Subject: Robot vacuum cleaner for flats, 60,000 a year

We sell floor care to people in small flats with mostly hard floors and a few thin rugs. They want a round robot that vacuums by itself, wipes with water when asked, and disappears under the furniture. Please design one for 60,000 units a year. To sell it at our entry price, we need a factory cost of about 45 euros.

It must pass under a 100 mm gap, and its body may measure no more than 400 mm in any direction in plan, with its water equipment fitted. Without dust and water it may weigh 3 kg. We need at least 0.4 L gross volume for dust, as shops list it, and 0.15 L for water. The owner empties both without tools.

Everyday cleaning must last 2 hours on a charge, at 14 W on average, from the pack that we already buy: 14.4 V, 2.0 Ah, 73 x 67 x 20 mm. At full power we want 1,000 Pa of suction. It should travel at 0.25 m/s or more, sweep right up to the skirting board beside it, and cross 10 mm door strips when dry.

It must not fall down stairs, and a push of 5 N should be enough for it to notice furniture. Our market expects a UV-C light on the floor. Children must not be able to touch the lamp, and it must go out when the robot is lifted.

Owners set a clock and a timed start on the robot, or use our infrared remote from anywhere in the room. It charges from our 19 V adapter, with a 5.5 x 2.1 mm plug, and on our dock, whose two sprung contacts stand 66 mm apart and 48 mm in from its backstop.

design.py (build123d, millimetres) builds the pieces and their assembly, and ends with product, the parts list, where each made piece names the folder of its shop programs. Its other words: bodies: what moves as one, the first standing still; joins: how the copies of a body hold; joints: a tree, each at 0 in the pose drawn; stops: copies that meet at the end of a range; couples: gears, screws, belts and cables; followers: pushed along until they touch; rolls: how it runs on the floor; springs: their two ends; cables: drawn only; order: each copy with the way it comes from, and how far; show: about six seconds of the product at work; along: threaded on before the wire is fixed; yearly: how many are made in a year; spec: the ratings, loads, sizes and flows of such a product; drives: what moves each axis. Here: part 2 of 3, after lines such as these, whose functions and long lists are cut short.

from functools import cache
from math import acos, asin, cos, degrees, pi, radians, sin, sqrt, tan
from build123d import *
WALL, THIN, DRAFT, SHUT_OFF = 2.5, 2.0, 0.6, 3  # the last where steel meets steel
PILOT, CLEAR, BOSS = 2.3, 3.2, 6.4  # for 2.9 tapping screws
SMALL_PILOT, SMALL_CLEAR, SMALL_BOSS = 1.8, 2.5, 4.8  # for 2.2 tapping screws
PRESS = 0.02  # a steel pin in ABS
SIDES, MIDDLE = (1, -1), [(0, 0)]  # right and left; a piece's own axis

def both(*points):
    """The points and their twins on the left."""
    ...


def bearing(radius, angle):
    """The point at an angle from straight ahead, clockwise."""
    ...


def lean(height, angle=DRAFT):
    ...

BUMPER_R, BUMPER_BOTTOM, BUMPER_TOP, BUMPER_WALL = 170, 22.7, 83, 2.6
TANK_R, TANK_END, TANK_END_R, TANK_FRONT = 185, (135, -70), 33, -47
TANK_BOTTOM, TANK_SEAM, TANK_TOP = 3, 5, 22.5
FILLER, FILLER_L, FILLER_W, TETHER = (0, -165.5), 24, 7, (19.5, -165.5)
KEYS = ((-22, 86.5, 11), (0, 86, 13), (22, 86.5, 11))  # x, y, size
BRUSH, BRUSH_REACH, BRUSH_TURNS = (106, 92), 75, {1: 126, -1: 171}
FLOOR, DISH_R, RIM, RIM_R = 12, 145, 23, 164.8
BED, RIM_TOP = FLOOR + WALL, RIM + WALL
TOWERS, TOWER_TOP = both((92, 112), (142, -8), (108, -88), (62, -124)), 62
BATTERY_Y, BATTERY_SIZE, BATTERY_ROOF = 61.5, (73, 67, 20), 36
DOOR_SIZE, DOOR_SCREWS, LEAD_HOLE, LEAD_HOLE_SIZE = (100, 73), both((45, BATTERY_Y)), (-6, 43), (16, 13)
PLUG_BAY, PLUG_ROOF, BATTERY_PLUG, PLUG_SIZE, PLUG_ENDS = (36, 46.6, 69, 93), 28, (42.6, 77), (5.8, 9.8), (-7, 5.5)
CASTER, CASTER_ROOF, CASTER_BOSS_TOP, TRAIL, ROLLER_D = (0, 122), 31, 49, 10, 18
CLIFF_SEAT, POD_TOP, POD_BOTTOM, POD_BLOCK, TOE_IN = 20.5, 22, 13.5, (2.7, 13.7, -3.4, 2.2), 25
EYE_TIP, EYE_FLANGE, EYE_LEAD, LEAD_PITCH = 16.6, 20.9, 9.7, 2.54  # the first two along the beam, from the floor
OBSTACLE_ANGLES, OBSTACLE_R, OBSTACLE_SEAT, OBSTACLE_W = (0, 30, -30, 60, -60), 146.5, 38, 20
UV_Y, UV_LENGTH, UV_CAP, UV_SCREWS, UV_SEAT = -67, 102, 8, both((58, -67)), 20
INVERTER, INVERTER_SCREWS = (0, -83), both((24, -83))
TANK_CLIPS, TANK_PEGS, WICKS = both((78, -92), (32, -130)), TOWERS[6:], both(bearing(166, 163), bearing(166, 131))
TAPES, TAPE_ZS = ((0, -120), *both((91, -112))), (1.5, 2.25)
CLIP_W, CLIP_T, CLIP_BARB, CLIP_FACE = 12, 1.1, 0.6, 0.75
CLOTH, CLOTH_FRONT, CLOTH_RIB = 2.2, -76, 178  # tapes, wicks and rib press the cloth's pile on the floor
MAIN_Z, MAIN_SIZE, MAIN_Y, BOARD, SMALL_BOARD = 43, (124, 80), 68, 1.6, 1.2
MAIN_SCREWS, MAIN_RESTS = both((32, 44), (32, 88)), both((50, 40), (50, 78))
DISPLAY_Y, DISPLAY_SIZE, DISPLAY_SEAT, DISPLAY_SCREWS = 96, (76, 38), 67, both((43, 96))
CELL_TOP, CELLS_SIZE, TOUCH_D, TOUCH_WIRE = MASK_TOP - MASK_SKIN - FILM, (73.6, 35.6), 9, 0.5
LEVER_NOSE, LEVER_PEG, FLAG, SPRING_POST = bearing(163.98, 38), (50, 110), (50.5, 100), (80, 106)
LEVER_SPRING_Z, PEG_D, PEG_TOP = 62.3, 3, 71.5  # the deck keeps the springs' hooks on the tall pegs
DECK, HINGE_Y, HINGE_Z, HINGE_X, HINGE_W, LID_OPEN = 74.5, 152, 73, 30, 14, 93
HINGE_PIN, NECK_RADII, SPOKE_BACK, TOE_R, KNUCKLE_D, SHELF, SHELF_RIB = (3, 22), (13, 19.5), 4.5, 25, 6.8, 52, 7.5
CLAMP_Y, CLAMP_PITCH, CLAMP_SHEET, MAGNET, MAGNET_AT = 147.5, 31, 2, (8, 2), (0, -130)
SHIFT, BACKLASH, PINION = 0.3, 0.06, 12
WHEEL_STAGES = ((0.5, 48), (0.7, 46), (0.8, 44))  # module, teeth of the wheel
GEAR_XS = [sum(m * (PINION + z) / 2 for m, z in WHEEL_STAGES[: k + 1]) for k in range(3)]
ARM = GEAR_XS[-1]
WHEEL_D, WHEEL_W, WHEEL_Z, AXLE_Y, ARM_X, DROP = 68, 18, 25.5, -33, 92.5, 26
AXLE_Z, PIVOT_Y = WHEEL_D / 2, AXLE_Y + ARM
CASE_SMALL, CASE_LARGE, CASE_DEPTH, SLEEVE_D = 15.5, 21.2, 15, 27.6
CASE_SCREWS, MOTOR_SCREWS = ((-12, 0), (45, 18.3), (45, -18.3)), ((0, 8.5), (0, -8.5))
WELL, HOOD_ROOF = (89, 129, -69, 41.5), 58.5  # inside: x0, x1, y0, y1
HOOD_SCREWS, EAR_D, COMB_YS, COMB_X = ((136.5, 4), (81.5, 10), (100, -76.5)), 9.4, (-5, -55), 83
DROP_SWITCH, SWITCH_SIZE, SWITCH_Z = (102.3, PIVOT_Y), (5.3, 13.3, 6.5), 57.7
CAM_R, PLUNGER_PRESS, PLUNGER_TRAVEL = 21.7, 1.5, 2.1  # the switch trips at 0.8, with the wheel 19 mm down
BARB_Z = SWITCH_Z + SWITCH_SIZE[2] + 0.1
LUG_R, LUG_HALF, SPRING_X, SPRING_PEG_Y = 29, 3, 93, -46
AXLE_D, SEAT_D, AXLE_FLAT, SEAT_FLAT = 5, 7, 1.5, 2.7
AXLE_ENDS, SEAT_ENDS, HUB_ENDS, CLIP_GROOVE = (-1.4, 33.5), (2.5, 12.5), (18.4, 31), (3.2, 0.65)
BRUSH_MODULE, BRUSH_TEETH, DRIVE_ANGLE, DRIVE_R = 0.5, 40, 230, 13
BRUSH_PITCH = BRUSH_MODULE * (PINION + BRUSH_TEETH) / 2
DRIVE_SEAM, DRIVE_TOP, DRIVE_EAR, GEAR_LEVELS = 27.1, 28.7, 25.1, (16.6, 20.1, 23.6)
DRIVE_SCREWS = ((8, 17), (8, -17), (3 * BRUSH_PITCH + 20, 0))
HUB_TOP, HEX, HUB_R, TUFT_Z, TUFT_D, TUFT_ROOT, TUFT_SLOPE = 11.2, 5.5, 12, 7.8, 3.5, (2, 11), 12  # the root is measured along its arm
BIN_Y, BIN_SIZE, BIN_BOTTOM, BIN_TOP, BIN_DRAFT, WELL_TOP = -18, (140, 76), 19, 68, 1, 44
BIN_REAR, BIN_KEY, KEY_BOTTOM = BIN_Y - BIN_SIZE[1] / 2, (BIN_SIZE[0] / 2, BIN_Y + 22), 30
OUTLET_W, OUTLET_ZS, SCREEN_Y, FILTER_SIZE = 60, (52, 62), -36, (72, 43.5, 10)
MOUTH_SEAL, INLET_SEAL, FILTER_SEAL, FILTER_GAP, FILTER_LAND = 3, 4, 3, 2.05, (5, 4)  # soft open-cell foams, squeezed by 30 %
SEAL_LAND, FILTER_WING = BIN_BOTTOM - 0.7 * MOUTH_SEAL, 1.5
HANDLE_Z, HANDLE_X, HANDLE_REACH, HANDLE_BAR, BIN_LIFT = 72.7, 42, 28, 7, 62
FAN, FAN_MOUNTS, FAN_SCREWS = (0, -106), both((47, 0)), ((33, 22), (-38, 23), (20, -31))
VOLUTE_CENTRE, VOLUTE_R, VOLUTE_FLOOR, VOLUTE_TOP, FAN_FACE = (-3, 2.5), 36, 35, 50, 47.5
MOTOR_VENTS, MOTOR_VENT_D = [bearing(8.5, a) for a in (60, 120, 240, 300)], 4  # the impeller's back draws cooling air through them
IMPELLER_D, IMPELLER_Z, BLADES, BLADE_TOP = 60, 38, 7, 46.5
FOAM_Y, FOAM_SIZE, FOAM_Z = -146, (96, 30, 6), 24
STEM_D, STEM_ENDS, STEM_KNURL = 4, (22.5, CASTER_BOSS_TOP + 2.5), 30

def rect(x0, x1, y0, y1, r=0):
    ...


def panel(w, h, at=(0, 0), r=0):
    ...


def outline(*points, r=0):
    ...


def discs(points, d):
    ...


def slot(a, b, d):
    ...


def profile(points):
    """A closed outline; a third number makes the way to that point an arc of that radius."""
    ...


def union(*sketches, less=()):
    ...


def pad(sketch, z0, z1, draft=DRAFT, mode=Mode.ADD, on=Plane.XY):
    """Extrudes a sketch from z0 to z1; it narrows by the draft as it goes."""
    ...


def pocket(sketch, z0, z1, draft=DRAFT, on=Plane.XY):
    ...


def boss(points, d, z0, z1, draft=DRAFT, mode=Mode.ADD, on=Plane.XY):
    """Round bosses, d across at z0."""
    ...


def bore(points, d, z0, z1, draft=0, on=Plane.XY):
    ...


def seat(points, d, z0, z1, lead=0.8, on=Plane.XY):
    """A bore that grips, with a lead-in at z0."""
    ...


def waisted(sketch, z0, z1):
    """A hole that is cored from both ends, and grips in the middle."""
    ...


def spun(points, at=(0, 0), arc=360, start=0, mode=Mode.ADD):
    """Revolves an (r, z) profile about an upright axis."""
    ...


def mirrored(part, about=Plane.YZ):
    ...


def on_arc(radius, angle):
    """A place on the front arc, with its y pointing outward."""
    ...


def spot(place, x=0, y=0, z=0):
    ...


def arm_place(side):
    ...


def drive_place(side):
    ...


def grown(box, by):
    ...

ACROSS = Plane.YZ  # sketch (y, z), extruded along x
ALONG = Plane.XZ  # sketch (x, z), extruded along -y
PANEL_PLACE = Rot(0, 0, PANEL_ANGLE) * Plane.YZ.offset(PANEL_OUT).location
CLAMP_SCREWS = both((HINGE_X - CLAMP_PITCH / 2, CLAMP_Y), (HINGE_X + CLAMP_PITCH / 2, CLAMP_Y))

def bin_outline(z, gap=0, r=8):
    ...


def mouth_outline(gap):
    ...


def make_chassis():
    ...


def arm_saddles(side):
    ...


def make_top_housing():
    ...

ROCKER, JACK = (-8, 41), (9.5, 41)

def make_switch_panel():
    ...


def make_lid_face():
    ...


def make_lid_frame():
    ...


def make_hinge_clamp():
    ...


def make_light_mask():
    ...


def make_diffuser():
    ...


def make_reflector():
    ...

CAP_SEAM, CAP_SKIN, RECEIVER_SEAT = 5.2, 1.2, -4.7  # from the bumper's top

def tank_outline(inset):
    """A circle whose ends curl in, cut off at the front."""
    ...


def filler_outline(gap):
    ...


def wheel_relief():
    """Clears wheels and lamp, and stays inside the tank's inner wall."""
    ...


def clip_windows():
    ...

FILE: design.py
def clip_taper(points):
    pad(union(*[panel(2 * CLIP_FACE + 5, CLIP_W, at) for at in points]), TANK_SEAM, BED + 4, SHUT_OFF, Mode.INTERSECT)


@cache
def make_tank_base():
    with BuildPart() as base:
        pad(union(tank_outline(0), less=[wheel_relief()]), TANK_SEAM, TANK_BOTTOM, 0)
        for r in (DISH_R + 3.1, TANK_R - 3.7):  # tongues that locate the top for welding
            spun([(r, TANK_SEAM), (r + 1.4, TANK_SEAM), (r + 1.3, TANK_SEAM + 1.5), (r + 0.1, TANK_SEAM + 1.5)], arc=116, start=212)
        r, foot = CLOTH_RIB, TAPE_ZS[0]
        spun([(r - 0.7, TANK_BOTTOM), (r - 0.6, foot), (r + 0.6, foot), (r + 0.7, TANK_BOTTOM)], arc=122, start=209)
        pad(filler_outline(1.5), TANK_SEAM, 7, 0)
        boss(WICKS, 9, TANK_SEAM, 7.5, 0)
        boss(TANK_PEGS, 9, TANK_SEAM, FLOOR)
        boss(TANK_PEGS, 6.8, FLOOR, FLOOR + 4, 3)
        for x, y in TANK_CLIPS:
            side = 1 if x > 0 else -1
            face, z = CLIP_FACE, BED - 0.05  # the barb's back slopes 45 degrees, so that the tank pulls off
            hook = [(face - CLIP_T - 0.2, TANK_SEAM), (face - 0.1, TANK_SEAM), (face, z), (face + CLIP_BARB, z + CLIP_BARB),
                    (face + CLIP_BARB, z + 1), (face - 0.2, z + 3.4), (face - CLIP_T, z + 3.4)]
            with BuildPart():
                pad(outline(*[(x + side * u, v) for u, v in hook]), -y - CLIP_W, -y + CLIP_W, 0, on=ALONG)
                clip_taper([(x, y)])
            pad(panel(1.6, 14, (x + side * 8, y)), TANK_SEAM, FLOOR)
        pocket(clip_windows(), TANK_SEAM, TANK_BOTTOM, 0)
        pocket(filler_outline(0), TANK_BOTTOM, 7)
        bore([TETHER], 3.6, TANK_BOTTOM, TANK_SEAM)
        bore(WICKS, 5.6, TANK_BOTTOM, 7.5)
        bore(TANK_PEGS, 4, TANK_BOTTOM, FLOOR + 2.5, DRAFT)
    return base.part


def make_filler_plug():
    with BuildPart() as plug:
        pad(union(filler_outline(2.5), slot(FILLER, TETHER, 7)), TANK_BOTTOM - 1.3, TANK_BOTTOM, 0)
        pad(filler_outline(0.3), TANK_BOTTOM, 9, 0)
        pocket(filler_outline(-1.8), TANK_BOTTOM - 1.3, 7.2, 2)
        spun([(0, TANK_BOTTOM), (2.05, TANK_BOTTOM), (2.05, TANK_SEAM), (2.5, TANK_SEAM), (2.5, 7), (1.4, 9), (0, 9)], TETHER)
    return plug.part


def make_wick():
    with BuildPart() as wick:
        boss(MIDDLE, 6.4, 0, 6, 0)
    return wick.part


def make_mop_cloth():
    with BuildPart() as cloth:
        pad(union(tank_outline(0), less=[rect(-180, 180, CLOTH_FRONT, 0)]), 0, CLOTH, 0)
    return cloth.part


# ---- Gears
def teeth(module, count, shift):
    """An involute spur gear of 20 degrees. A pinion has a tooth on x, a wheel a gap."""
    angle = radians(20)
    pitch = module * count / 2
    base, tip, root = pitch * cos(angle), pitch + module * (1 + shift), pitch - module * (1.25 - shift)

    def involute(a):
        return tan(a) - a

    def half(r):
        width = module * (pi / 2 + 2 * shift * tan(angle)) - BACKLASH
        return width / (2 * pitch) + involute(angle) - involute(acos(min(base / r, 1)))

    def point(r, a):
        return r * cos(a), r * sin(a)

    low = max(base, root)
    flank, step, edges = (low, (2 * low + tip) / 3, tip), 2 * pi / count, []
    for k in range(count):
        a = (k + (0.5 if count > PINION else 0)) * step
        rise, fall = [point(r, a - half(r)) for r in flank], [point(r, a + half(r)) for r in flank[::-1]]
        floor = [point(root, a + half(low)), point(root, a + step - half(low))]
        edges += [Edge.make_three_point_arc(*rise), Edge.make_line(rise[-1], fall[0]), Edge.make_three_point_arc(*fall), Edge.make_line(*floor)]
        if low > root:
            edges += [Edge.make_line(point(root, a - half(low)), rise[0]), Edge.make_line(fall[-1], floor[0])]
    return Face(Wire(edges))


def d_shape(d, flat):
    return union(discs(MIDDLE, d), less=[rect(flat, d, -d, d)])


def dish(inner, outer, z0, z1):
    """Cores out a wheel between hub and rim."""
    pocket(union(discs(MIDDLE, outer), less=[discs(MIDDLE, inner)]), z0, z1, 0)


PIN_D, GEAR_BORE = 2, 2.1
FIRST_WEB, SECOND_WEB, BRUSH_WEB = 10.5, 4.8, 1.8  # levels of the sunk faces


def make_motor_pinion():
    with BuildPart() as pinion:
        pad(teeth(0.5, PINION, SHIFT), 0, 4.5, 0)
        seat(MIDDLE, PIN_D - 0.06, 0, 4.5, 0.5)
    return pinion.part


def make_first_gear():
    with BuildPart() as gear:
        pad(teeth(*WHEEL_STAGES[0], -SHIFT), 8.5, 12, 0)
        pad(teeth(WHEEL_STAGES[1][0], PINION, SHIFT), 2.3, 8.5, 0)
        boss(MIDDLE, 5, 12, 12.8, 0)
        dish(6, 19.5, 12, FIRST_WEB)
        bore(MIDDLE, GEAR_BORE, 2.3, 12.8)
    return gear.part


def make_second_gear():
    with BuildPart() as gear:
        pad(teeth(*WHEEL_STAGES[1], -SHIFT), 3, 7, 0)
        pad(teeth(WHEEL_STAGES[2][0], PINION, SHIFT), 7, 12.8, 0)
        boss(MIDDLE, 7.6, 2.3, 3, 0)
        dish(8, 26.5, 3, SECOND_WEB)
        bore(MIDDLE, GEAR_BORE, 2.3, 12.8)
    return gear.part


def make_axle_gear():
    with BuildPart() as gear:
        pad(teeth(*WHEEL_STAGES[2], -SHIFT), 7.6, SEAT_ENDS[1] - 0.3, 0)
        boss(MIDDLE, 10.6, SEAT_ENDS[1], SEAT_ENDS[0])
        dish(11, 28.6, SEAT_ENDS[1] - 0.3, 10)
        pocket(d_shape(SEAT_D - 0.08, SEAT_FLAT - 0.04), *SEAT_ENDS, 0)
        bore(MIDDLE, SEAT_D + 0.6, SEAT_ENDS[0], SEAT_ENDS[0] + 2.5, 5)
    return gear.part


def make_brush_gear():
    with BuildPart() as gear:
        pad(teeth(BRUSH_MODULE, BRUSH_TEETH, -SHIFT), 0, 3, 0)
        pad(teeth(BRUSH_MODULE, PINION, SHIFT), -3.6, 0, 0)
        dish(7.4, 15.5, 3, BRUSH_WEB)
        bore(MIDDLE, GEAR_BORE, -3.6, 3)
    return gear.part


def hexagon(flats):
    with BuildSketch() as s:
        RegularPolygon(flats / 2, 6, major_radius=False)
    return s.sketch


def make_brush_spindle():
    z = GEAR_LEVELS[0]
    with BuildPart() as spindle:
        pad(teeth(BRUSH_MODULE, BRUSH_TEETH, -SHIFT), z, z + 3, 0)
        boss(MIDDLE, 7, z, HUB_TOP, 0)
        pad(hexagon(HEX), HUB_TOP, HUB_TOP - 4)
        boss(MIDDLE, 4, z + 3, DRIVE_SEAM - 0.3)
        boss(MIDDLE, 2.8, DRIVE_SEAM - 0.3, DRIVE_TOP, 0)
        dish(6, 15.5, z + 3, z + BRUSH_WEB)
        bore(MIDDLE, SMALL_PILOT, HUB_TOP - 4, z + 1)
    return spindle.part


# ---- Wheel modules
def case_outline(inset):
    small, large, knee = CASE_SMALL - inset, CASE_LARGE - inset, 42
    s = (CASE_LARGE - CASE_SMALL) / knee
    c = sqrt(1 - s * s)
    return profile([(-small * s, small * c), (-small * s, -small * c, -small), (knee - large * s, -large * c), (knee, -large, -large),
                    (ARM, -large), (ARM + large, 0, -large), (ARM, large, -large), (knee, large), (knee - large * s, large * c, -large)])


GEAR_PINS, AXLE = [(x, 0) for x in GEAR_XS[:2]], [(ARM, 0)]
BUSH_D, BUSH_L, BUSH_ZS, GEAR_PIN_Z = 8, 4, (-1.7, 12.7), -0.3


@cache
def make_gear_case():
    floor, shoulder = CASE_DEPTH - THIN, WELL[1] - ARM_X - 0.3
    with BuildPart() as case:
        pad(case_outline(-0.1), CASE_DEPTH, THIN)
        pocket(case_outline(1.7), THIN, floor)
        boss(CASE_SCREWS, SMALL_BOSS + 0.2, floor, THIN)
        boss(MIDDLE, 30, CASE_DEPTH, shoulder)  # motor sleeve, which ends in the outer pivot
        boss(MIDDLE, SLEEVE_D, shoulder, shoulder + 3)
        boss(GEAR_PINS, 5, CASE_DEPTH, 17, 0)
        boss(AXLE, 13.6, CASE_DEPTH, 21)  # its collar keeps hair off the axle
        bore(MIDDLE, 25.1, shoulder + 3, CASE_DEPTH, DRAFT)
        bore(AXLE, 11, 21, 17.9, DRAFT)
        bore(AXLE, AXLE_D + 0.6, 17.9, floor)
        seat(AXLE, BUSH_D - 0.08, floor, BUSH_ZS[1] + BUSH_L)
        seat(GEAR_PINS, PIN_D - PRESS, floor, GEAR_PIN_Z + 16, 0.4)
        bore(MIDDLE, 6.5, floor, CASE_DEPTH)
        bore(MOTOR_SCREWS, CLEAR, floor, CASE_DEPTH)
        bore(CASE_SCREWS, SMALL_PILOT + 0.05, THIN, floor - 1, DRAFT)
    return case.part


def cam_outline(inner):
    """A ramp of 30 degrees, and a dwell that holds the drop switch pressed."""
    start, top, end = 14 - DROP, 3 - DROP, -6 - DROP
    return profile([bearing(inner, start), bearing(CAM_R - 2.3, start), bearing(CAM_R, top), (*bearing(CAM_R, end), -CAM_R), bearing(inner, end)])


@cache
def make_left_gear_cover():
    lug = Rot(0, 0, 90 + DROP / 2)
    with BuildPart() as cover:
        pad(union(case_outline(0), slot((0, 0), (LUG_R, 0), 2 * LUG_HALF).moved(lug), cam_outline(12)), 0, THIN, 0)
        pad(cam_outline(18), THIN, DROP_SWITCH[0] - ARM_X + 2.5)
        pocket(union(discs(GEAR_PINS[1:], 9), less=[discs(GEAR_PINS[1:], 4.2)]), THIN, THIN - 0.4, 0)  # leaves a thrust ring
        pad(union(slot((8, 0), (LUG_R, 0), 2 * LUG_HALF).moved(lug), discs(MIDDLE, 9), discs(AXLE, 12)), 0, -1, 0)
        boss(MIDDLE, 8.6, -1, -3.2, 0)
        boss(AXLE, 11.6, -1, -2.8, 0)
        boss(GEAR_PINS, 5, 0, -1.7, 0)
        boss(MIDDLE, 8, THIN, 4.8, 0)
        seat(MIDDLE, 4 - 2 * PRESS, -3.2, 3.5)  # grips the 4 mm pivot pin
        seat(AXLE, BUSH_D - 0.08, THIN, BUSH_ZS[0])
        seat(GEAR_PINS, PIN_D + 0.04, THIN, GEAR_PIN_Z - 0.3, 0.4)
        bore(CASE_SCREWS, SMALL_CLEAR, 0, THIN)
        bore([spot(lug, LUG_R)[:2]], 2.2, -1, THIN)  # for the spring's hook
    return cover.part


def make_right_gear_cover():
    return mirrored(make_left_gear_cover(), Plane.XZ)


def hood_body(wall):
    """The wheel housing as a solid, or with a wall the room in it."""
    x0, x1, y0, y1 = grown(WELL, THIN - wall)
    roof, r = HOOD_ROOF - wall, WHEEL_D / 2 + 3.5 - wall
    with BuildPart() as body:
        pad(rect(x0, x1, y0, y1, 4 - wall), AXLE_Z, 72)
        pad(union(rect(y0 - 1, y1 + 1, 30, roof), discs([(AXLE_Y, AXLE_Z)], 2 * r)), x0 - 1, x1 + 1, 0, Mode.INTERSECT, ACROSS)
        pocket(rect(x0 - 5, 106 + wall, y0 - 5, y1 + 5), 72, roof)
    return body.part


def switch_window():
    """For the plunger, and for the mould to reach the barbs."""
    return panel(3.4, SWITCH_SIZE[1] + 0.2, DROP_SWITCH)


def switch_clip():
    """Two cheeks and two barbed tongues on the roof."""
    (x, y), (w, length, _) = DROP_SWITCH, SWITCH_SIZE
    tongue = [(0, HOOD_ROOF), (0, BARB_Z), (-0.45, BARB_Z), (-0.45, BARB_Z + 0.5), (0.2, BARB_Z + 2), (1.15, BARB_Z + 2), (1.25, HOOD_ROOF)]
    for side in SIDES:
        pad(panel(1.6, 8, (x + side * (w / 2 + 0.9), y)), HOOD_ROOF, HOOD_ROOF + 4.5)
        pad(outline(*[(y + side * (length / 2 + 0.1 + u), z) for u, z in tongue]), x - 1.5, x + 1.5, 0, on=ACROSS)
    pocket(panel(w + 0.2, length + 0.2, DROP_SWITCH), HOOD_ROOF, SWITCH_Z, 0)
    pocket(switch_window(), HOOD_ROOF - THIN, SWITCH_Z, 0)


@cache
def make_right_wheel_housing():
    half = radians(DROP / 2)
    stop = PIVOT_Y - (HOOD_ROOF - AXLE_Z) * tan(half) - LUG_HALF / cos(half)  # the lug meets it with the wheel down
    with BuildPart() as hood:
        add(hood_body(0))
        pad(union(*[slot(p, q, EAR_D) for p, q in zip(HOOD_SCREWS, ((128, 4), (92, 10), (100, -66)))]), AXLE_Z, AXLE_Z + THIN, 0)
        boss(HOOD_SCREWS[:2], EAR_D - 0.2, AXLE_Z, AXLE_Z - 1.8, 0)  # skirts, which centre it on two bosses of the chassis
        seat(HOOD_SCREWS[:2], 6.7, AXLE_Z - 1.8, AXLE_Z)
        with BuildPart():  # combs for the leads that run along the bin
            pad(union(*[rect(COMB_X - 4.4, WELL[0] - 1, y - 1.1, y + 1.1) for y in COMB_YS]), AXLE_Z, 66)
            pocket(rect(COMB_X - 2.8, COMB_X + 2.8, WELL[2], WELL[3]), 66, 54.5)
        pad(rect(WELL[0] - 1.4, WELL[0] + 0.1, SPRING_PEG_Y - 6, PIVOT_Y + 13), HOOD_ROOF, 66)  # keeps the leads off the spring
        add(hood_body(THIN), mode=Mode.SUBTRACT)
        pad(panel(5, 3, (ARM_X + 1.5, AXLE_Y)), HOOD_ROOF - THIN, AXLE_Z + CASE_LARGE, 0)  # upper stop
        boss([(SPRING_X, SPRING_PEG_Y)], 4, HOOD_ROOF, PEG_TOP)
        pocket(rect(ARM_X - 1.8, ARM_X + 2.8, stop, PIVOT_Y + 11), HOOD_ROOF, HOOD_ROOF - THIN, 0)
        switch_clip()
        bore(HOOD_SCREWS, CLEAR, AXLE_Z, AXLE_Z + THIN)
        arm_saddles(1)
    return hood.part


def make_left_wheel_housing():
    return mirrored(make_right_wheel_housing())


def axle_profile():
    (z0, z1), (s0, s1), r, s = AXLE_ENDS, SEAT_ENDS, AXLE_D / 2 - 0.02, SEAT_D / 2
    g, g0 = CLIP_GROOVE[0] / 2, HUB_ENDS[1]
    g1 = g0 + CLIP_GROOVE[1]
    return [(0, z0), (r - 0.3, z0), (r, z0 + 0.3), (r, s0), (s - 0.3, s0), (s, s0 + 0.3), (s, s1 - 0.3), (s - 0.3, s1), (r, s1),
            (r, g0), (g, g0), (g, g1), (r, g1), (r, z1 - 0.3), (r - 0.3, z1), (0, z1)]


def make_axle():
    with BuildPart() as axle:
        spun(axle_profile())
        pocket(rect(SEAT_FLAT, 5, -5, 5), *SEAT_ENDS, 0)
        pocket(rect(AXLE_FLAT, 5, -5, 5), HUB_ENDS[0], AXLE_ENDS[1], 0)
    return axle.part


def rim_profile():
    """The hub's outside, with the rib that keys the tyre."""
    h, r = WHEEL_W / 2, WHEEL_D / 2 - 4
    return [(r - 0.1, WHEEL_Z - h), (r, WHEEL_Z - 1.2), (r + 1, WHEEL_Z - 1), (r + 1, WHEEL_Z + 1), (r, WHEEL_Z + 1.2), (r - 0.1, WHEEL_Z + h)]


@cache
def make_wheel_hub():
    (z0, z1), h, r = HUB_ENDS, WHEEL_W / 2, WHEEL_D / 2 - 6
    with BuildPart() as hub:
        spun([(0, z0), (4.7, z0), (4.9, z1 - 2.2), (r - 0.2, z1 - 2.2), (r, WHEEL_Z - h), *rim_profile(), (r, WHEEL_Z + h), (r - 0.1, z1), (0, z1)])
        pad(union(*[rect(4, r + 0.5, -0.7, 0.7).moved(Rot(0, 0, 60 * k)) for k in range(6)]), z1 - 2.2, 22)
        pocket(d_shape(AXLE_D - 0.1, AXLE_FLAT - 0.02), z0, z1, 0)
        for end, depth in ((z0, 3.5), (z1, -3.5)):  # only the bore's ends have draft, so that the flat bears over its whole length
            pocket(d_shape(AXLE_D - 0.02, AXLE_FLAT + 0.02), end, end + depth)
        pocket(d_shape(AXLE_D + 0.5, AXLE_FLAT + 0.28), z0, z0 + 0.9, 20)
    return hub.part


TREADS = 24


@cache
def make_tyre():
    h, r = WHEEL_W / 2, WHEEL_D / 2
    with BuildPart() as tyre:
        spun([*rim_profile(), (r - 0.8, WHEEL_Z + h), (r, WHEEL_Z + h - 0.8), (r, WHEEL_Z - h + 0.8), (r - 0.8, WHEEL_Z - h)])
        for side in SIDES:
            grooves = [rect(r - 1.5, r + 1, -1.5, 1.5).moved(Rot(0, 0, 360 / TREADS * (k + side / 4))) for k in range(TREADS)]
            pocket(union(*grooves), WHEEL_Z + side * h, WHEEL_Z, 0)
    return tyre.part


# ---- Side brushes
def drive_outline(inset):
    return slot((0, 0), (3 * BRUSH_PITCH, 0), 2 * (DRIVE_R - inset))


def drive_flange():
    return union(drive_outline(0), slot(*DRIVE_SCREWS[:2], 8), slot((3 * BRUSH_PITCH, 0), DRIVE_SCREWS[2], 8))


BRUSH_PINS, BRUSH_MOTOR = [(BRUSH_PITCH, 0), (2 * BRUSH_PITCH, 0)], (3 * BRUSH_PITCH, 0)


@cache
def make_brush_case():
    floor = BED + 1.6
    with BuildPart() as case:
        pad(drive_outline(0.05), DRIVE_EAR, BED, 1)
        pad(drive_flange(), DRIVE_SEAM, DRIVE_EAR)
        pocket(drive_outline(1.6), DRIVE_SEAM, floor, 1)
        boss(MIDDLE, 11, BED, HUB_TOP + 1.5, 0)
        boss(MIDDLE, 10, floor, GEAR_LEVELS[0] - 0.1, 0)
        boss(BRUSH_PINS[:1], 4.4, floor, GEAR_LEVELS[1] - 3.7, 0)
        boss(BRUSH_PINS[1:], 4.4, floor, GEAR_LEVELS[2] - 3.7)
        bore(MIDDLE, 7.2, HUB_TOP, DRIVE_SEAM)
        for pin, level in zip(BRUSH_PINS, GEAR_LEVELS[1:]):
            seat([pin], PIN_D - PRESS, level - 3.7, BED, 0.4)  # the pins are pressed flush with the underside
        bore(DRIVE_SCREWS, CLEAR, DRIVE_EAR, DRIVE_SEAM)
    return case.part


def make_brush_cover():
    with BuildPart() as cover:
        pad(drive_flange(), DRIVE_SEAM, DRIVE_TOP, 0)
        boss(BRUSH_PINS[:1], 4.4, DRIVE_SEAM, GEAR_LEVELS[1] + 3.3)
        boss(BRUSH_PINS[1:], 4.4, DRIVE_SEAM, GEAR_LEVELS[2] + 3.3, 0)
        boss(BRUSH_PINS[:1], 5, DRIVE_TOP, DRIVE_TOP + 1.2, 0)  # closes one pin's hole; the motor closes the other
        seat(MIDDLE, 3, DRIVE_SEAM, DRIVE_TOP, 0.5)
        for pin, level in zip(BRUSH_PINS, GEAR_LEVELS[1:]):
            seat([pin], PIN_D + 0.04, level + 3.3, DRIVE_TOP, 0.6)
        bore([BRUSH_MOTOR], 6.5, DRIVE_SEAM, DRIVE_TOP)
        bore([(BRUSH_MOTOR[0] + x, y) for x, y in MOTOR_SCREWS], 2.7, DRIVE_SEAM, DRIVE_TOP)
        bore(DRIVE_SCREWS, CLEAR, DRIVE_SEAM, DRIVE_TOP)
    return cover.part


def make_felt_washer():
    with BuildPart() as washer:
        pad(union(discs(MIDDLE, 11.2), less=[discs(MIDDLE, 7.2)]), 0, 2, 0)
    return washer.part


ARM_PLANES = [Plane(Rot(0, 0, 120 * k) * Pos(HUB_R, 0, TUFT_Z) * Rot(0, 90 + TUFT_SLOPE, 0)) for k in range(3)]


def tuft_root(plane, end, mode=Mode.ADD):
    """The bristles' fused head, which anchors them, and their bundle."""
    boss(MIDDLE, TUFT_D + 0.8, TUFT_ROOT[0], TUFT_ROOT[0] + 1.5, 0, mode, plane)
    boss(MIDDLE, TUFT_D, TUFT_ROOT[0], end, 0, mode, plane)


def make_brush_hub():
    """Moulded over the three tufts, which its arms aim at the floor."""
    with BuildPart() as hub:
        spun([(0, HUB_TOP), (HUB_R - 0.1, HUB_TOP), (HUB_R, TUFT_Z), (HUB_R - 3.8, 4, 4), (0, 4)])
        for plane in ARM_PLANES:
            boss(MIDDLE, TUFT_D + 2.7, -1.2, TUFT_ROOT[1], 0, on=plane)
            tuft_root(plane, TUFT_ROOT[1], Mode.SUBTRACT)
        pocket(hexagon(HEX + 0.1), HUB_TOP, HUB_TOP - 4)
        dish(13, 20, HUB_TOP, TUFT_Z + 0.2)
        bore(MIDDLE, 4.8, 4, 5.7)
        bore(MIDDLE, SMALL_CLEAR, 5.7, HUB_TOP)
    return hub.part


def make_bristle_tuft():
    """Straight, its tips would lie 6 mm under the floor; it is drawn as the floor bends it."""
    arm, neck = ARM_PLANES[0], TUFT_ROOT[1] + 3
    with BuildPart() as tuft:
        tuft_root(arm, neck)
        for k in range(-3, 4):  # seven bundles of bristles
            start = arm.from_local_coords((-0.55 if k % 2 else 0.4, 0.36 * k, neck - 1))
            tip = Vector(BRUSH_REACH - 0.1 * k * k, 1.6 * k, 0.5)
            with BuildLine() as strand:
                ThreePointArc(start, ((start.X + tip.X) / 2, (start.Y + tip.Y) / 2, 0.5 + (start.Z - 0.5) / 4), tip)
            with BuildSketch(Plane(start, z_dir=strand.line % 0)):
                Circle(0.5)
            sweep()
    return tuft.part


# ---- Caster
FORK_R, FORK_TOP, FORK_BOTTOM, ROLLER_W, ROLLER_WEB = 19.5, 28, 5, 12, 2
ROLLER_PIN, CHEEK, THROAT = 20, ROLLER_W / 2 + 2.25, 1.65
LIP_BACK, FINGER_ROOT, FINGER_SLIT, FINGER_ROOM = 2.3, 12, 0.6, 1  # the lips' backs stand so far from the pin's axis


def fork_bowl(wall):
    r, bottom = FORK_R - wall, FORK_BOTTOM + wall
    return [(0, bottom), (sqrt(r * r - (19 - bottom) ** 2), bottom), (r, 19, -r), (r + 0.15, FORK_TOP), (0, FORK_TOP)]


def roller_room(wall):
    """Open behind the roller, and long enough before it for a fingertip to prise it out."""
    half = ROLLER_W / 2 + 0.45 + wall
    return rect(-half, half, -TRAIL - ROLLER_D / 2 - 2 - wall, 3.5 + wall, 1.5 + wall)


def pin_way():
    """From below: a slot in each cheek, whose top bears on the pin, and beside it the throat that the pin snaps through."""
    axis = ROLLER_D / 2
    with BuildPart() as way:
        pad(slot((-TRAIL, 0), (-TRAIL, axis), PIN_D), -CHEEK, CHEEK, 0, on=ACROSS)
        pad(panel(ROLLER_PIN + 0.4, THROAT, (0, -TRAIL)), 0, axis - 0.55, 0)
    return way.part


def finger_slits():
    """From below: they free each throat's front lip, which then hangs from its cheek as a spring finger."""
    face, back, end = PIN_D / 2 - TRAIL, LIP_BACK - TRAIL, ROLLER_PIN / 2 + 0.2
    with BuildPart() as slits:
        for y, width in ((face - FINGER_SLIT / 2, FINGER_SLIT), (back + FINGER_ROOM / 2, FINGER_ROOM)):
            pad(slot((y, 0), (y, FINGER_ROOT), width), -CHEEK, CHEEK, 0, on=ACROSS)
        around = rect(-end - FINGER_ROOM, end + FINGER_ROOM, face - FINGER_SLIT, back + FINGER_ROOM)
        pad(union(around, less=[rect(-end, end, -TRAIL, back)]), 0, ROLLER_D / 2, 0)
    return slits.part


def pin_cradles():
    """From above: the room for the pin's ends, over the lips of the throat."""
    with BuildPart() as cradles:
        for side in SIDES:
            pad(slot((-TRAIL, ROLLER_D / 2), (-TRAIL, ROLLER_D), PIN_D + 0.04), side * CHEEK, side * (ROLLER_PIN / 2 + 0.2), 0, on=ACROSS)
    return cradles.part


def make_caster_fork():
    with BuildPart() as fork:
        spun(fork_bowl(0))
        with BuildPart(mode=Mode.SUBTRACT):
            spun(fork_bowl(1.8))
            pocket(roller_room(1.8), FORK_BOTTOM, ROLLER_D + 2.8)
            pocket(panel(2 * FORK_R, 2 * LIP_BACK, (0, -TRAIL)), FORK_BOTTOM, ROLLER_D / 2, 0)
        boss(MIDDLE, 8.6, ROLLER_D + 2.8, CASTER_ROOF - 0.5)
        boss(MIDDLE, 6, CASTER_ROOF - 0.5, CASTER_ROOF, 0)  # thrust ring
        pocket(roller_room(0), FORK_BOTTOM, ROLLER_D + 1)
        seat(MIDDLE, STEM_D - 0.08, CASTER_ROOF, STEM_ENDS[0], 0.5)
        add([pin_way(), finger_slits(), pin_cradles()], mode=Mode.SUBTRACT)
    return fork.part


def make_caster_roller():
    r, h = ROLLER_D / 2, ROLLER_W / 2
    half = [(2.8, h), (2.9, ROLLER_WEB / 2), (r - 2.8, ROLLER_WEB / 2), (r - 2.7, h - 0.4), (r - 1, h - 0.4)]
    with BuildPart() as roller:
        spun([(GEAR_BORE / 2, h), *half, (r - 1, 0.4 - h, 16.2), *[(x, -z) for x, z in half[-2::-1]], (GEAR_BORE / 2, -h)])
    return roller.part


def stem_profile():
    (z0, z1), r, g = STEM_ENDS, STEM_D / 2, CLIP_GROOVE[0] / 2
    g0 = CASTER_BOSS_TOP + 0.2
    g1 = g0 + CLIP_GROOVE[1]
    return [(0, z0), (r - 0.3, z0), (r, z0 + 0.3), (r, g0), (g, g0), (g, g1), (r, g1), (r, z1 - 0.3), (r - 0.3, z1), (0, z1)]


def make_caster_stem():
    with BuildPart() as stem:
        spun(stem_profile())
    return stem.part


# ---- Dust bin
CATCH_Z, CATCH_X, CATCH_W, CATCH_WINDOW, LATCH_LEG, LATCH_T = 53.5, BIN_SIZE[0] / 2 + 1.2, 12, 14.2, 4.5, 1.2
CHIMNEY_TOP, COVER_TOP, LIP, COVER_KEY = 42, BIN_TOP + THIN, 3, (30, BIN_REAR + BIN_SIZE[1] - THIN - 1)


def bin_room():
    with BuildPart() as room:
        pad(bin_outline(BIN_TOP, -THIN), BIN_TOP, BIN_BOTTOM + THIN, BIN_DRAFT)
    return room.part

@cache
def make_bin():
    floor, w, rear = BIN_BOTTOM + THIN, FILTER_SIZE[0] / 2 + 0.1, BIN_REAR + THIN
    front = rear + lean(BIN_TOP - floor, BIN_DRAFT) + FILTER_GAP + FILTER_SIZE[2] + 0.1
    with BuildPart() as bin_:
        pad(bin_outline(BIN_TOP), BIN_TOP, BIN_BOTTOM, BIN_DRAFT)
        chamfer(bin_.edges().group_by(Axis.Z)[0], 1.5)  # leads it past the inlet seal
        pad(panel(2 * CATCH_X, CATCH_W, (0, BIN_Y)), BIN_TOP, CATCH_Z)
        pad(panel(5, 2.2, BIN_KEY), BIN_TOP, KEY_BOTTOM)
        with BuildPart(mode=Mode.SUBTRACT):
            add(bin_room())
            pocket(mouth_outline(1.6), floor, CHIMNEY_TOP)
            pocket(panel(2.2, 3.6, COVER_KEY), floor, BIN_TOP)  # enters a notch in the cover's lip
            for side in SIDES:  # guides for filter and screen; the filter's wings pass only behind the step
                wide, step = w + FILTER_WING + 0.3, rear + 5
                guide = [(wide, rear - 1), (wide + 2, rear - 1), (wide + 2, step + 2), (w + 2, step + 2), (w + 2, front + 2),
                         (w - 2.5, front + 2), (w - 2.5, front), (w, front), (w, step), (wide, step)]
                pocket(outline(*[(side * x, y) for x, y in guide]), floor, BIN_TOP - LIP - 4)
                pocket(union(*[panel(7, 2, (side * (BIN_SIZE[0] / 2 - 2.5), SCREEN_Y + v)) for v in (-1.9, 1.9)]), floor, BIN_TOP - LIP - 4)
        pocket(mouth_outline(0), BIN_BOTTOM, CHIMNEY_TOP)
        pocket(rect(-OUTLET_W / 2, OUTLET_W / 2, *OUTLET_ZS, 2), -BIN_REAR - 3, -BIN_REAR + 1, 0, on=ALONG)
    return bin_.part


def catch_windows():
    return union(*[panel(3.6, CATCH_WINDOW, (side * CATCH_X, BIN_Y)) for side in SIDES])


def latch_section():
    """A loop that hangs round the bin's lug, and ends in a tab that flares out for a fingertip."""
    face, knee = BIN_SIZE[0] / 2 + 0.2, CATCH_Z - 3
    low = face + lean(BIN_TOP - knee)
    return [(face - 1, BIN_TOP), (face, BIN_TOP), (low, knee), (low + 2.3, knee - 3), (low + 3.25, knee - 2.3),
            (low + LATCH_T, knee + 0.4), (face + LATCH_T - 0.02, COVER_TOP), (face - 1, COVER_TOP)]


def latch_blank(section, side):
    with BuildPart() as blank:
        pad(outline(*[(side * x, z) for x, z in section]), -BIN_Y - 20, -BIN_Y + 20, 0, on=ALONG)
        pad(panel(30, CATCH_WINDOW + 2 * LATCH_LEG, (side * CATCH_X, BIN_Y)), COVER_TOP, CATCH_Z - 10, SHUT_OFF, Mode.INTERSECT)
    return blank.part


@cache
def make_bin_cover():
    front, low = BIN_REAR + THIN + FILTER_GAP + FILTER_SIZE[2] + 0.1, BIN_TOP - LIP - 4.5
    wedge = outline((front, BIN_TOP), (front, low + 2.5), (front + 1.5, low), (front + 2.3, low), (front + 2.5, BIN_TOP))
    with BuildPart() as cover:
        pad(bin_outline(BIN_TOP), COVER_TOP, BIN_TOP, 0)
        pad(union(bin_outline(BIN_TOP, -THIN - 0.15), less=[bin_outline(BIN_TOP, -THIN - 1.6), panel(2, 6, COVER_KEY)]), BIN_TOP, BIN_TOP - LIP, 0)
        pad(panel(BIN_SIZE[0] - 6, 1.6, (0, SCREEN_Y)), BIN_TOP, BIN_TOP - LIP, 0)  # closes the way over the screen
        for side in SIDES:
            with BuildPart():  # presses the filter on its seal
                pad(wedge, 0, side * 30, 0, on=ACROSS)
                pad(panel(1.6, 20, (side * 20.8, front)), BIN_TOP, low, mode=Mode.INTERSECT)
            add(latch_blank(latch_section(), side))
            with BuildPart():  # the handle's lug, on which the shut lid holds the bin down
                pad(panel(3.6, 6.8, (side * (HANDLE_X + 4), BIN_Y)), COVER_TOP, HANDLE_Z + 3.4)
                pad(slot((BIN_Y, BIN_TOP), (BIN_Y, HANDLE_Z), 6.8), 0, side * 60, 0, Mode.INTERSECT, ACROSS)
            pad(panel(10, THIN, (0, BIN_Y + side * HANDLE_REACH)), COVER_TOP, HANDLE_Z - 2.2, 0)  # the handle rests here
        bore([(BIN_Y, HANDLE_Z)], PIN_D - PRESS, -60, 60, on=ACROSS)
        pocket(catch_windows(), COVER_TOP, CATCH_Z - 0.05, SHUT_OFF)
    return cover.part


def make_bin_handle():
    x, far, near = HANDLE_X, HANDLE_REACH + HANDLE_BAR / 2, HANDLE_REACH - HANDLE_BAR / 2
    with BuildPart() as handle:
        bail = union(rect(-x - 2, x + 2, -20, far, 10), less=[rect(-x + 2, x - 2, -20, near, 8), rect(-60, 60, -30, 0)])
        pad(bail, -2.2, 2.2, 0)
        for side in SIDES:
            boss(MIDDLE, 4.4, side * (x - 2), side * (x + 2), 0, on=ACROSS)
        bore(MIDDLE, PIN_D + 0.2, -60, 60, on=ACROSS)
    return handle.part


def make_coarse_screen():
    h = BIN_TOP - LIP - BIN_BOTTOM - THIN - 0.2
    top = BIN_SIZE[0] / 2 - THIN - 0.3
    low = top - lean(h + LIP, BIN_DRAFT)
    with BuildPart() as screen:
        pad(outline((-low, 0), (low, 0), (top, h), (-top, h)), -0.8, 0.8, 0)
        with BuildSketch() as slots, Locations((0, h / 2 + 2)), GridLocations(4, 17, 29, 2):
            Rectangle(2.2, 14.5)
        extrude(amount=1, both=True, mode=Mode.SUBTRACT)
    return screen.part


def filter_window():
    return panel(FILTER_SIZE[0] - 2 * FILTER_LAND[0], FILTER_SIZE[1] - 2 * FILTER_LAND[1], r=1)


def make_filter_frame():
    w, h, t = FILTER_SIZE
    with BuildPart() as frame:
        pad(panel(w, h, r=1), 0, t)
        pad(panel(w + 2 * FILTER_WING, h - 2.4, r=1), 0, 1.4, 0)
        pocket(panel(w - 3, h - 3), t, 1.2)
        pocket(filter_window(), 0, 1.2, 0)
    return frame.part


def make_filter_seal():
    w, h, _ = FILTER_SIZE
    with BuildPart() as seal:
        pad(union(panel(w, h, r=1), less=[filter_window()]), 0, FILTER_SEAL, 0)
    return seal.part


def make_filter_pleats():
    w, h, t = FILTER_SIZE
    folds, half = 44, w / 2 - 1.62
    crest = [(-half + 2 * half * k / folds, t - 2.2 if k % 2 else 1.2) for k in range(folds + 1)]
    with BuildPart() as pleats:
        pad(outline(*crest, *[(x, z + 1.5) for x, z in crest[::-1]]), 1.62 - h / 2, h / 2 - 1.62, 0, on=ALONG)
    return pleats.part


# ---- Fan, about its own axis
def volute_outline(wall, run=0):
    (x, y), r = VOLUTE_CENTRE, VOLUTE_R + wall
    return union(discs([VOLUTE_CENTRE], 2 * r), rect(x - r, -16 + wall, -36 - run, y))


def hood_outline(inset, run=0):
    w, rear = OUTLET_W / 2 + THIN - inset, -20 + inset
    with BuildSketch() as s:
        Polygon((w, FAN_FACE + run), (-w, FAN_FACE + run), (-w, 36), (inset - 16, rear), (16 - inset, rear), (w, 36), align=None)
        fillet([v for v in s.vertices() if v.Y < 40], 12 - inset)
    return s.sketch


FAN_SEAT, FAN_LID = VOLUTE_FLOOR - 3, VOLUTE_TOP + THIN


def make_volute():
    with BuildPart() as volute:
        pad(volute_outline(THIN), VOLUTE_FLOOR, VOLUTE_TOP)
        boss(FAN_SCREWS, 6.4, VOLUTE_FLOOR, VOLUTE_TOP)
        pad(slot(*FAN_MOUNTS, 12), VOLUTE_FLOOR, VOLUTE_FLOOR + THIN, 0)
        boss(MIDDLE, 29, VOLUTE_FLOOR, FAN_SEAT, 1)
        pocket(volute_outline(0, 4), VOLUTE_TOP, VOLUTE_FLOOR + THIN)
        bore(MIDDLE, 25, VOLUTE_FLOOR + THIN, FAN_SEAT + THIN, 1)
        bore(MIDDLE, 8.1, FAN_SEAT, FAN_SEAT + THIN)
        bore(MOTOR_SCREWS, CLEAR, FAN_SEAT, FAN_SEAT + THIN)
        bore(MOTOR_VENTS, MOTOR_VENT_D, FAN_SEAT, FAN_SEAT + THIN)
        bore(FAN_MOUNTS, 6.5, VOLUTE_FLOOR, VOLUTE_FLOOR + THIN)
        bore(FAN_SCREWS, SMALL_PILOT + 0.05, VOLUTE_TOP, VOLUTE_FLOOR + THIN, DRAFT)
    return volute.part


def make_volute_cover():
    w = OUTLET_W / 2 + 5
    with BuildPart() as cover:
        pad(union(volute_outline(THIN), discs(FAN_SCREWS, 6.4), outline((w, FAN_FACE), (-w, FAN_FACE), (-w, 20), (30, 20), (w, 36))), FAN_LID, VOLUTE_TOP)
        pad(rect(0.1 - w, w - 0.1, FAN_FACE - THIN, FAN_FACE - 0.05), VOLUTE_TOP, VOLUTE_TOP - 3)
        tongue = union(hood_outline(THIN + 0.15), less=[hood_outline(THIN + 1.35, 3), rect(-40, 40, FAN_FACE - 4, 60)])
        pad(tongue, FAN_LID, FAN_LID + 1.2, 0)  # locates the hood for welding
        bore(MIDDLE, 30, FAN_LID, VOLUTE_TOP)
        bore(FAN_SCREWS, SMALL_CLEAR, FAN_LID, VOLUTE_TOP)
    return cover.part


def hood_skin():
    w = OUTLET_W / 2 + 5
    with BuildPart() as skin:
        pad(hood_outline(0), FAN_LID, OUTLET_ZS[1] + THIN)
        pad(rect(-w, w, FAN_FACE - THIN - 0.3, FAN_FACE), FAN_LID, BIN_TOP)
    return skin.part


def make_inlet_hood():
    with BuildPart() as hood:
        add(hood_skin())
        pocket(hood_outline(THIN, 3), FAN_LID, OUTLET_ZS[1])
    return hood.part


def make_inlet_seal():
    z0, z1 = OUTLET_ZS
    with BuildPart() as seal:
        pad(union(rect(-OUTLET_W / 2 - 5, OUTLET_W / 2 + 5, z0 - 5, z1 + 6, 3), less=[rect(-OUTLET_W / 2, OUTLET_W / 2, z0, z1, 1)]), 0, INLET_SEAL, 0)
    return seal.part


def make_impeller():
    r, plate = IMPELLER_D / 2, IMPELLER_Z + 1.5
    blade = profile([(13, 0), bearing(r - 0.3, 148) + (22,), bearing(r - 0.3, 153.5), (11.6, -0.5, -22)])  # curved backward
    with BuildPart() as impeller:
        boss(MIDDLE, IMPELLER_D, IMPELLER_Z, plate, 0)
        spun([(0, plate), (4.5, plate), (3.3, plate + 2), (3, plate + 6), (0, plate + 6)])
        pad(union(*[blade.moved(Rot(0, 0, 360 / BLADES * k)) for k in range(BLADES)]), plate, BLADE_TOP)
        waisted(d_shape(3.05, 1.03), IMPELLER_Z, plate + 6)
    return impeller.part


def make_impeller_shroud():
    r, z = IMPELLER_D / 2, BLADE_TOP
    with BuildPart() as shroud:
        lip = [(r - 0.25, z), (r - 0.15, z - 0.8), (r + 0.7, z - 0.8), (r + 0.8, z)]  # centres it on the blades for welding
        spun([(12.6, z), *lip, (r + 0.8, z + 1.4), (15, z + 1.4), (14.2, z + 2.2, 0.8), (14.1, FAN_LID - 0.5), (12.8, FAN_LID - 0.5)])
    return shroud.part


def make_exhaust_foam():
    w, h, t = FOAM_SIZE
    with BuildPart() as foam:
        pad(panel(w, h, r=0.5), 0, t, 0)
    return foam.part


# ---- Boards, bare
BARRIERS = both(FLAG)
MOTOR_TABS, EYE_LEADS = ((9, 0), (-9, 0)), both((EYE_LEAD, LEAD_PITCH / 2), (EYE_LEAD, -LEAD_PITCH / 2))
TOUCH_LEGS = [(x, y + (TOUCH_D - TOUCH_WIRE) / 2) for x, y, _ in KEYS]


def board(sketch, thickness, holes=(), d=SMALL_CLEAR, more=None):
    with BuildPart() as laminate:
        pad(sketch, 0, thickness, 0)
        if holes:
            bore(holes, d, 0, thickness)
        if more:
            pocket(more, 0, thickness, 0)
    return laminate.part


def make_main_board():
    return board(panel(*MAIN_SIZE, (0, MAIN_Y), 4), BOARD, MAIN_SCREWS, more=panel(*LEAD_HOLE_SIZE, LEAD_HOLE, 2))  # the hole passes a JST VH plug of 3 poles


def make_display_board():
    """Only its ears reach past the mask, so that the bumper levers swing beside it."""
    (w, h), ear = [v / 2 + 2 for v in DISPLAY_SIZE], DISPLAY_SCREWS[0][0] + 4
    half = [(w, -h), (w, -4.5), (ear, -4.5), (ear, 4.5), (w, 4.5), (w, h)]
    shape = outline(*[(side * x, DISPLAY_Y + side * y) for side in SIDES for x, y in half], r=2)
    return board(shape, BOARD, DISPLAY_SCREWS, more=discs(TOUCH_LEGS, 0.7))


OBSTACLE_BOX, ENCODER_D, RECEIVER_BOARD_D = (-OBSTACLE_W / 2, OBSTACLE_W / 2, -11, 9), 24, 17


def make_obstacle_board():
    return board(rect(*OBSTACLE_BOX, 1), SMALL_BOARD, MIDDLE)


def make_cliff_board():
    half = [(5.5, -10), (5.5, -4.5), (12.5, -4.5), (12.5, 4.5)]
    return board(outline(*half, *[(-x, y) for x, y in half[::-1]], r=1.2), SMALL_BOARD, MIDDLE, more=discs(EYE_LEADS, 0.9))


def make_encoder_board():
    return board(discs(MIDDLE, ENCODER_D), SMALL_BOARD, MIDDLE, 4, discs(MOTOR_TABS, 1.5))


def make_receiver_board():
    return board(discs(MIDDLE, RECEIVER_BOARD_D), SMALL_BOARD)


# ---- Springs, as tubes of their fitted length: wire, outside, active coils, free and fitted length
# The hooks reach 7 and 6 mm past the tubes, for 6.5 N on a wheel and 2.5 N on the bumper
LUG_HOOK = PIVOT_Y + LUG_R * sin(radians(DROP / 2)), AXLE_Z + LUG_R * cos(radians(DROP / 2))
WHEEL_SPRING_ENDS = LUG_HOOK[0] - LUG_HALF / cos(radians(DROP / 2)) - 0.7, SPRING_PEG_Y + 2.5
LEVER_SPRING_RUN = Vector(SPRING_POST) - Vector(LEVER_PEG)
WHEEL_SPRING = (0.7, 6, 53, 47, WHEEL_SPRING_ENDS[0] - WHEEL_SPRING_ENDS[1])
LEVER_SPRING = (0.4, 4, 28, 18, LEVER_SPRING_RUN.length - PEG_D)


def coil(wire, outer, turns, free, fitted):
    with BuildPart() as spring:
        pad(union(discs(MIDDLE, outer), less=[discs(MIDDLE, outer - 2 * wire)]), 0, fitted, 0)
    return spring.part


def make_wheel_spring():
    return coil(*WHEEL_SPRING)


def make_lever_spring():
    return coil(*LEVER_SPRING)


@cache
def pan_screw(d, length, head, high, point=0, washer=0):
    r, tip = d / 2, 0.2 * d / 2 if point else d / 2 - 0.2
    with BuildPart() as screw:
        spun([(0, -length), (tip, -length), (r, (point or 0.2) - length), (r, 0),
              (head / 2, 0), (head / 2, 0.55 * high), (0.33 * head, high, -0.5 * head), (0, high)])
        if washer:
            boss(MIDDLE, washer, 0, 0.6, 0)
        pocket(union(panel(0.55 * head, 0.13 * head), panel(0.13 * head, 0.55 * head)), high, 0.45 * high, 0)
    return screw.part


@cache
def dowel(d, length):
    with BuildPart() as pin:
        boss(MIDDLE, d, 0, length, 0)
        chamfer(pin.edges().filter_by(GeomType.CIRCLE), 0.2)
    return pin.part


@cache
def ring(inner, outer, high):
    with BuildPart() as part:
        pad(union(discs(MIDDLE, outer), less=[discs(MIDDLE, inner)]), 0, high, 0)
    return part.part


def e_clip():
    with BuildPart() as clip:
        pad(union(discs(MIDDLE, 7), less=[discs(MIDDLE, CLIP_GROOVE[0]), rect(0, 4, -1.35, 1.35)]), 0, 0.6, 0)
    return clip.part


def motor_can(d, length, shaft, nose, thread, tabs=3, shoulders=0, vents=()):
    """A motor's fixed part. Its face is z = 0 and its shaft points down."""
    with BuildPart() as can:
        boss(MIDDLE, d, 0, length, 0)
        chamfer(can.edges().filter_by(GeomType.CIRCLE), 0.6)
        boss(MIDDLE, nose, 0, -1.6, 0)
        if tabs:
            boss(MOTOR_TABS, 1.4, length, length + tabs, 0)
        if shoulders:
            boss(MOTOR_TABS, 3.4, length, length + shoulders, 0)
        if vents:
            bore(vents, MOTOR_VENT_D, 0, length)
        bore(MIDDLE, 0.62 * d + 0.8, 4, length - 2.5)
        bore(MIDDLE, shaft + 0.06, -2, length)
        bore(MOTOR_SCREWS, thread, 0, 3.6)
    return can.part


def motor_rotor(d, length, shaft, ahead, behind_, flat=0):
    with BuildPart() as rotor:
        boss(MIDDLE, shaft, -ahead, length + behind_, 0)
        chamfer(rotor.edges().filter_by(GeomType.CIRCLE), 0.3)
        boss(MIDDLE, 0.62 * d, 4.1, length - 2.6, 0)
        if flat:
            pocket(rect(flat, d, -d, d), -ahead, -6, 0)
    return rotor.part


WHEEL_MOTOR, BRUSH_MOTOR_SIZE, FAN_MOTOR = (24.4, 31, 2), (32, 19.5, 2), (28, 16, 3)
ENCODER_GAP, MAGNET_GAP, ENCODER_MAGNET = 2.5, 6.5, 2.5  # behind the can; the plug's tails end 1 mm off it


def make_touch_spring():
    high = CELL_TOP - DISPLAY_SEAT
    with BuildPart() as spring:
        spun([(1, high), (1, high - TOUCH_WIRE), (TOUCH_D / 2 - TOUCH_WIRE, high - TOUCH_WIRE), (TOUCH_D / 2 - TOUCH_WIRE, 0), (TOUCH_D / 2, 0), (TOUCH_D / 2, high)])
        boss([(0, (TOUCH_D - TOUCH_WIRE) / 2)], TOUCH_WIRE - 0.04, 0, -BOARD - 1.2, 0)
    return spring.part


def make_cliff_eye():
    """A 3 mm emitter or phototransistor, aimed at its own origin, with its leads bent upright."""
    r, back = 1.5, EYE_FLANGE + 1
    (x0, z0), knee = bearing(back - 0.5, TOE_IN), EYE_LEAD / tan(radians(TOE_IN))
    lead = outline((x0 - 0.27, z0), (x0 + 0.27, z0), (EYE_LEAD + 0.27, knee), (EYE_LEAD + 0.27, POD_TOP + 2), (EYE_LEAD - 0.27, POD_TOP + 2), (EYE_LEAD - 0.27, knee))
    with BuildPart() as body:
        spun([(0, EYE_TIP), (r, EYE_TIP + r, -r), (r, EYE_FLANGE), (r + 0.4, EYE_FLANGE), (r + 0.4, back), (0, back)])
    with BuildPart() as eye:
        add(body.part, rotation=(0, TOE_IN, 0))
        for side in SIDES:
            pad(lead, side * LEAD_PITCH / 2 - 0.25, side * LEAD_PITCH / 2 + 0.25, 0, on=ALONG)
    return eye.part


def make_battery():
    w, length, h = BATTERY_SIZE
    with BuildPart() as pack:
        pad(rect(-w / 2, w / 2, 0, h, 8), -length / 2, length / 2, 0, on=ALONG)
        fillet(pack.faces().filter_by(Axis.Y).edges(), 1.5)
    return pack.part


def make_uv_lamp():
    half = UV_LENGTH / 2
    with BuildPart() as lamp:
        boss(MIDDLE, 5, -half + 1, half - 1, 0, on=ACROSS)
        pad(union(*[panel(9, UV_CAP, (side * (half - 4.5), 0), 1) for side in SIDES]), -UV_CAP / 2, UV_CAP / 2, 0)
    return lamp.part


def make_inverter():
    tabs = [(x - INVERTER[0], 0) for x, _ in INVERTER_SCREWS]
    with BuildPart() as module:
        pad(panel(40, 13, r=1.5), BED + 0.5, BED + 11, 0)
        pad(slot(*tabs, 6.5), UV_SEAT, UV_SEAT + 1.6, 0)
        bore(tabs, SMALL_CLEAR, UV_SEAT, UV_SEAT + 1.6)
    return module.part


def make_microswitch():
    w, length, h = SWITCH_SIZE
    with BuildPart() as switch:
        pad(panel(w, length), 0, h, 0)
        pad(union(*[panel(0.9, 0.5, (0, y)) for y in (-5, 0, 5)]), h, h + 3, 0)
        bore(MIDDLE, 2.5, 0, 1.5)
        bore(MIDDLE, 3.7, 1.5, 3 + PLUNGER_TRAVEL)
    return switch.part


def make_plunger():
    tip = AXLE_Z + CAM_R - PLUNGER_PRESS - SWITCH_Z
    with BuildPart() as plunger:
        spun([(0, tip), (1.2, tip + 1.2, -1.2), (1.2, 1.5), (1.8, 1.5), (1.8, 3), (0, 3)])
    return plunger.part


def make_battery_socket():
    """A panel socket with the pack's plug in it, as one solid"""
    w, length = PLUG_SIZE
    with BuildPart() as socket_:
        pad(panel(w, length), *PLUG_ENDS, 0)
        pad(panel(w, length + 3.2), -1, 0, 0)
        pad(outline(*both((length / 2 + 0.5, WALL + 0.1)), *both((length / 2, WALL + 2))[::-1]), -1.5, 1.5, 0, on=ACROSS)
    return socket_.part


def make_light_barrier():
    with BuildPart() as barrier:
        pad(panel(6.4, 13.8), 0, 10.2, 0)
        pocket(panel(7, 5), 10.2, 2.7, 0)
    return barrier.part


def make_rocker():
    with BuildPart() as rocker:
        pad(panel(21, 15), 0, 2, 0)
        pad(panel(19, 12.7), 0, -11, 0)
        pad(union(*[panel(0.8, 4.8, (x, 0)) for x in (-3.5, 3.5)]), -11, -17.1, 0)
        pad(outline((-8.3, 2), (8.3, 2), (8.3, 5.1), (-8.3, 3)), -5, 5, 0, on=ALONG)
    return rocker.part


def make_jack():
    with BuildPart() as jack:
        spun([(1, 0), (1, -7), (2.8, -7), (2.8, 2), (5, 2), (5, 0), (4, 0), (4, -8), (3.25, -8), (3.25, -13), (0, -13), (0, 0)])
    return jack.part


def make_jack_nut():
    with BuildPart() as nut:
        pad(union(hexagon(13), less=[discs(MIDDLE, 8)]), 0, 4, 0)
    return nut.part


def make_grommet():
    with BuildPart() as grommet:
        spun([(2.25, -2), (4.5, -2), (4.5, 0), (3.25, 0), (3.25, 2), (4.5, 2), (4.5, 4), (2.25, 4)])
    return grommet.part


def tape(z0, z1):
    with BuildPart() as strip:
        pad(panel(50, 20, r=2), z0, z1, 0)
    return strip.part


# ---- Places
HERE, FLIP = Location(), Rot(180, 0, 0)
ARMS, DRIVES = [arm_place(side) for side in SIDES], [drive_place(side) for side in SIDES]
BRUSHES = [drive_place(side) * Rot(0, 0, BRUSH_TURNS[side]) for side in SIDES]
OBSTACLE_PLACES, RECEIVER_Z = [on_arc(OBSTACLE_R, a) for a in OBSTACLE_ANGLES], BUMPER_TOP + RECEIVER_SEAT - SMALL_BOARD
ENCODER_Z, MAGNET_Z = CASE_DEPTH + WHEEL_MOTOR[1] + ENCODER_GAP, CASE_DEPTH + WHEEL_MOTOR[1] + MAGNET_GAP
FILTER_Z = BIN_BOTTOM + THIN + FILTER_SIZE[1] / 2
FILTER_PLACE = Pos(0, BIN_REAR + THIN + FILTER_GAP + lean(BIN_TOP - FILTER_Z, BIN_DRAFT), FILTER_Z) * Rot(BIN_DRAFT - 90, 0, 0) * Rot(0, 0, 180)


def down(points, z, on=HERE):
    return [on * Pos(x, y, z) for x, y in points]


def up(points, z, on=HERE):
    return [place * FLIP for place in down(points, z, on)]


def along_x(x, y, z, side=1):
    return Pos(side * x, y, z) * Rot(0, side * 90, 0)


def wheel_spring_ends(side):
    return [(side * SPRING_X, y, LUG_HOOK[1]) for y in WHEEL_SPRING_ENDS]


def lever_spring_ends(side):
    step = LEVER_SPRING_RUN.normalized() * PEG_D / 2
    return [(side * p.X, p.Y, LEVER_SPRING_Z) for p in (Vector(LEVER_PEG) + step, Vector(SPRING_POST) - step)]


def between(a, b):
    return Plane(a, z_dir=Vector(b) - Vector(a)).location


if __name__ == "__main__":
    screw, small_screw = pan_screw(2.9, 9.5, 5.5, 2.4, 2.3), pan_screw(2.2, 6.5, 4.2, 1.8, 1.75)
    washer_screw, eye = pan_screw(2.2, 6.5, 4.2, 2.2, 1.75, washer=6), make_cliff_eye()
    pinion, gear_case, first_gear, second_gear, axle_gear = make_motor_pinion(), make_gear_case(), make_first_gear(), make_second_gear(), make_axle_gear()
    axle, clip, brush_gear, spindle, brush_hub, tuft = make_axle(), e_clip(), make_brush_gear(), make_brush_spindle(), make_brush_hub(), make_bristle_tuft()
    wheel_can = motor_can(*WHEEL_MOTOR, 6.4, 3, tabs=ENCODER_GAP + 2, shoulders=ENCODER_GAP)
    wheel_rotor = motor_rotor(*WHEEL_MOTOR, 7, MAGNET_GAP + ENCODER_MAGNET)
    brush_can, brush_rotor = motor_can(*BRUSH_MOTOR_SIZE, 6.4, 2.5), motor_rotor(*BRUSH_MOTOR_SIZE, 6.2, 0)
    fan_motor = Pos(*FAN, FAN_SEAT) * FLIP
    assembly = Compound(children=[
        HERE * make_chassis(),  # Chassis-1
        HERE * make_top_housing(),  # Top housing-1
        *[place * screw for place in up(TOWERS, TOWER_TOP - THIN)],  # Housing screw
        PANEL_PLACE * make_switch_panel(),  # Switch panel-1
        PANEL_PLACE * Pos(*ROCKER) * Rot(0, 0, 90) * make_rocker(),  # Rocker switch-1
        PANEL_PLACE * Pos(*JACK) * make_jack(),  # Charging jack-1
        PANEL_PLACE * Pos(*JACK, -THIN - 4) * Rot(0, 0, 30) * make_jack_nut(),  # Jack nut-1
        HERE * make_lid_face(),  # Lid face-1
        HERE * make_lid_frame(),  # Lid frame-1
        *[along_x(HINGE_X - HINGE_PIN[1] / 2, HINGE_Y, HINGE_Z, side) * dowel(*HINGE_PIN) for side in SIDES],  # Hinge pin
        *[place * make_hinge_clamp() for place in down(both((HINGE_X, CLAMP_Y)), DECK)],  # Hinge clamp
        *[place * small_screw for place in down(CLAMP_SCREWS, DECK + CLAMP_SHEET)],  # Clamp screw
        *[Pos(*MAGNET_AT, z) * dowel(*MAGNET) for z in (DECK + 0.2, DECK - MAGNET[1])],  # Lid magnet
        HERE * make_light_mask(),  # Light mask-1
        Pos(0, 0, CELL_TOP) * make_diffuser(),  # Diffuser film-1
        HERE * make_reflector(),  # Light reflector-1
        Pos(0, 0, DISPLAY_SEAT - BOARD) * make_display_board(),  # Display board-1
        *[Pos(x, y, DISPLAY_SEAT) * make_touch_spring() for x, y, _ in KEYS],  # Touch spring
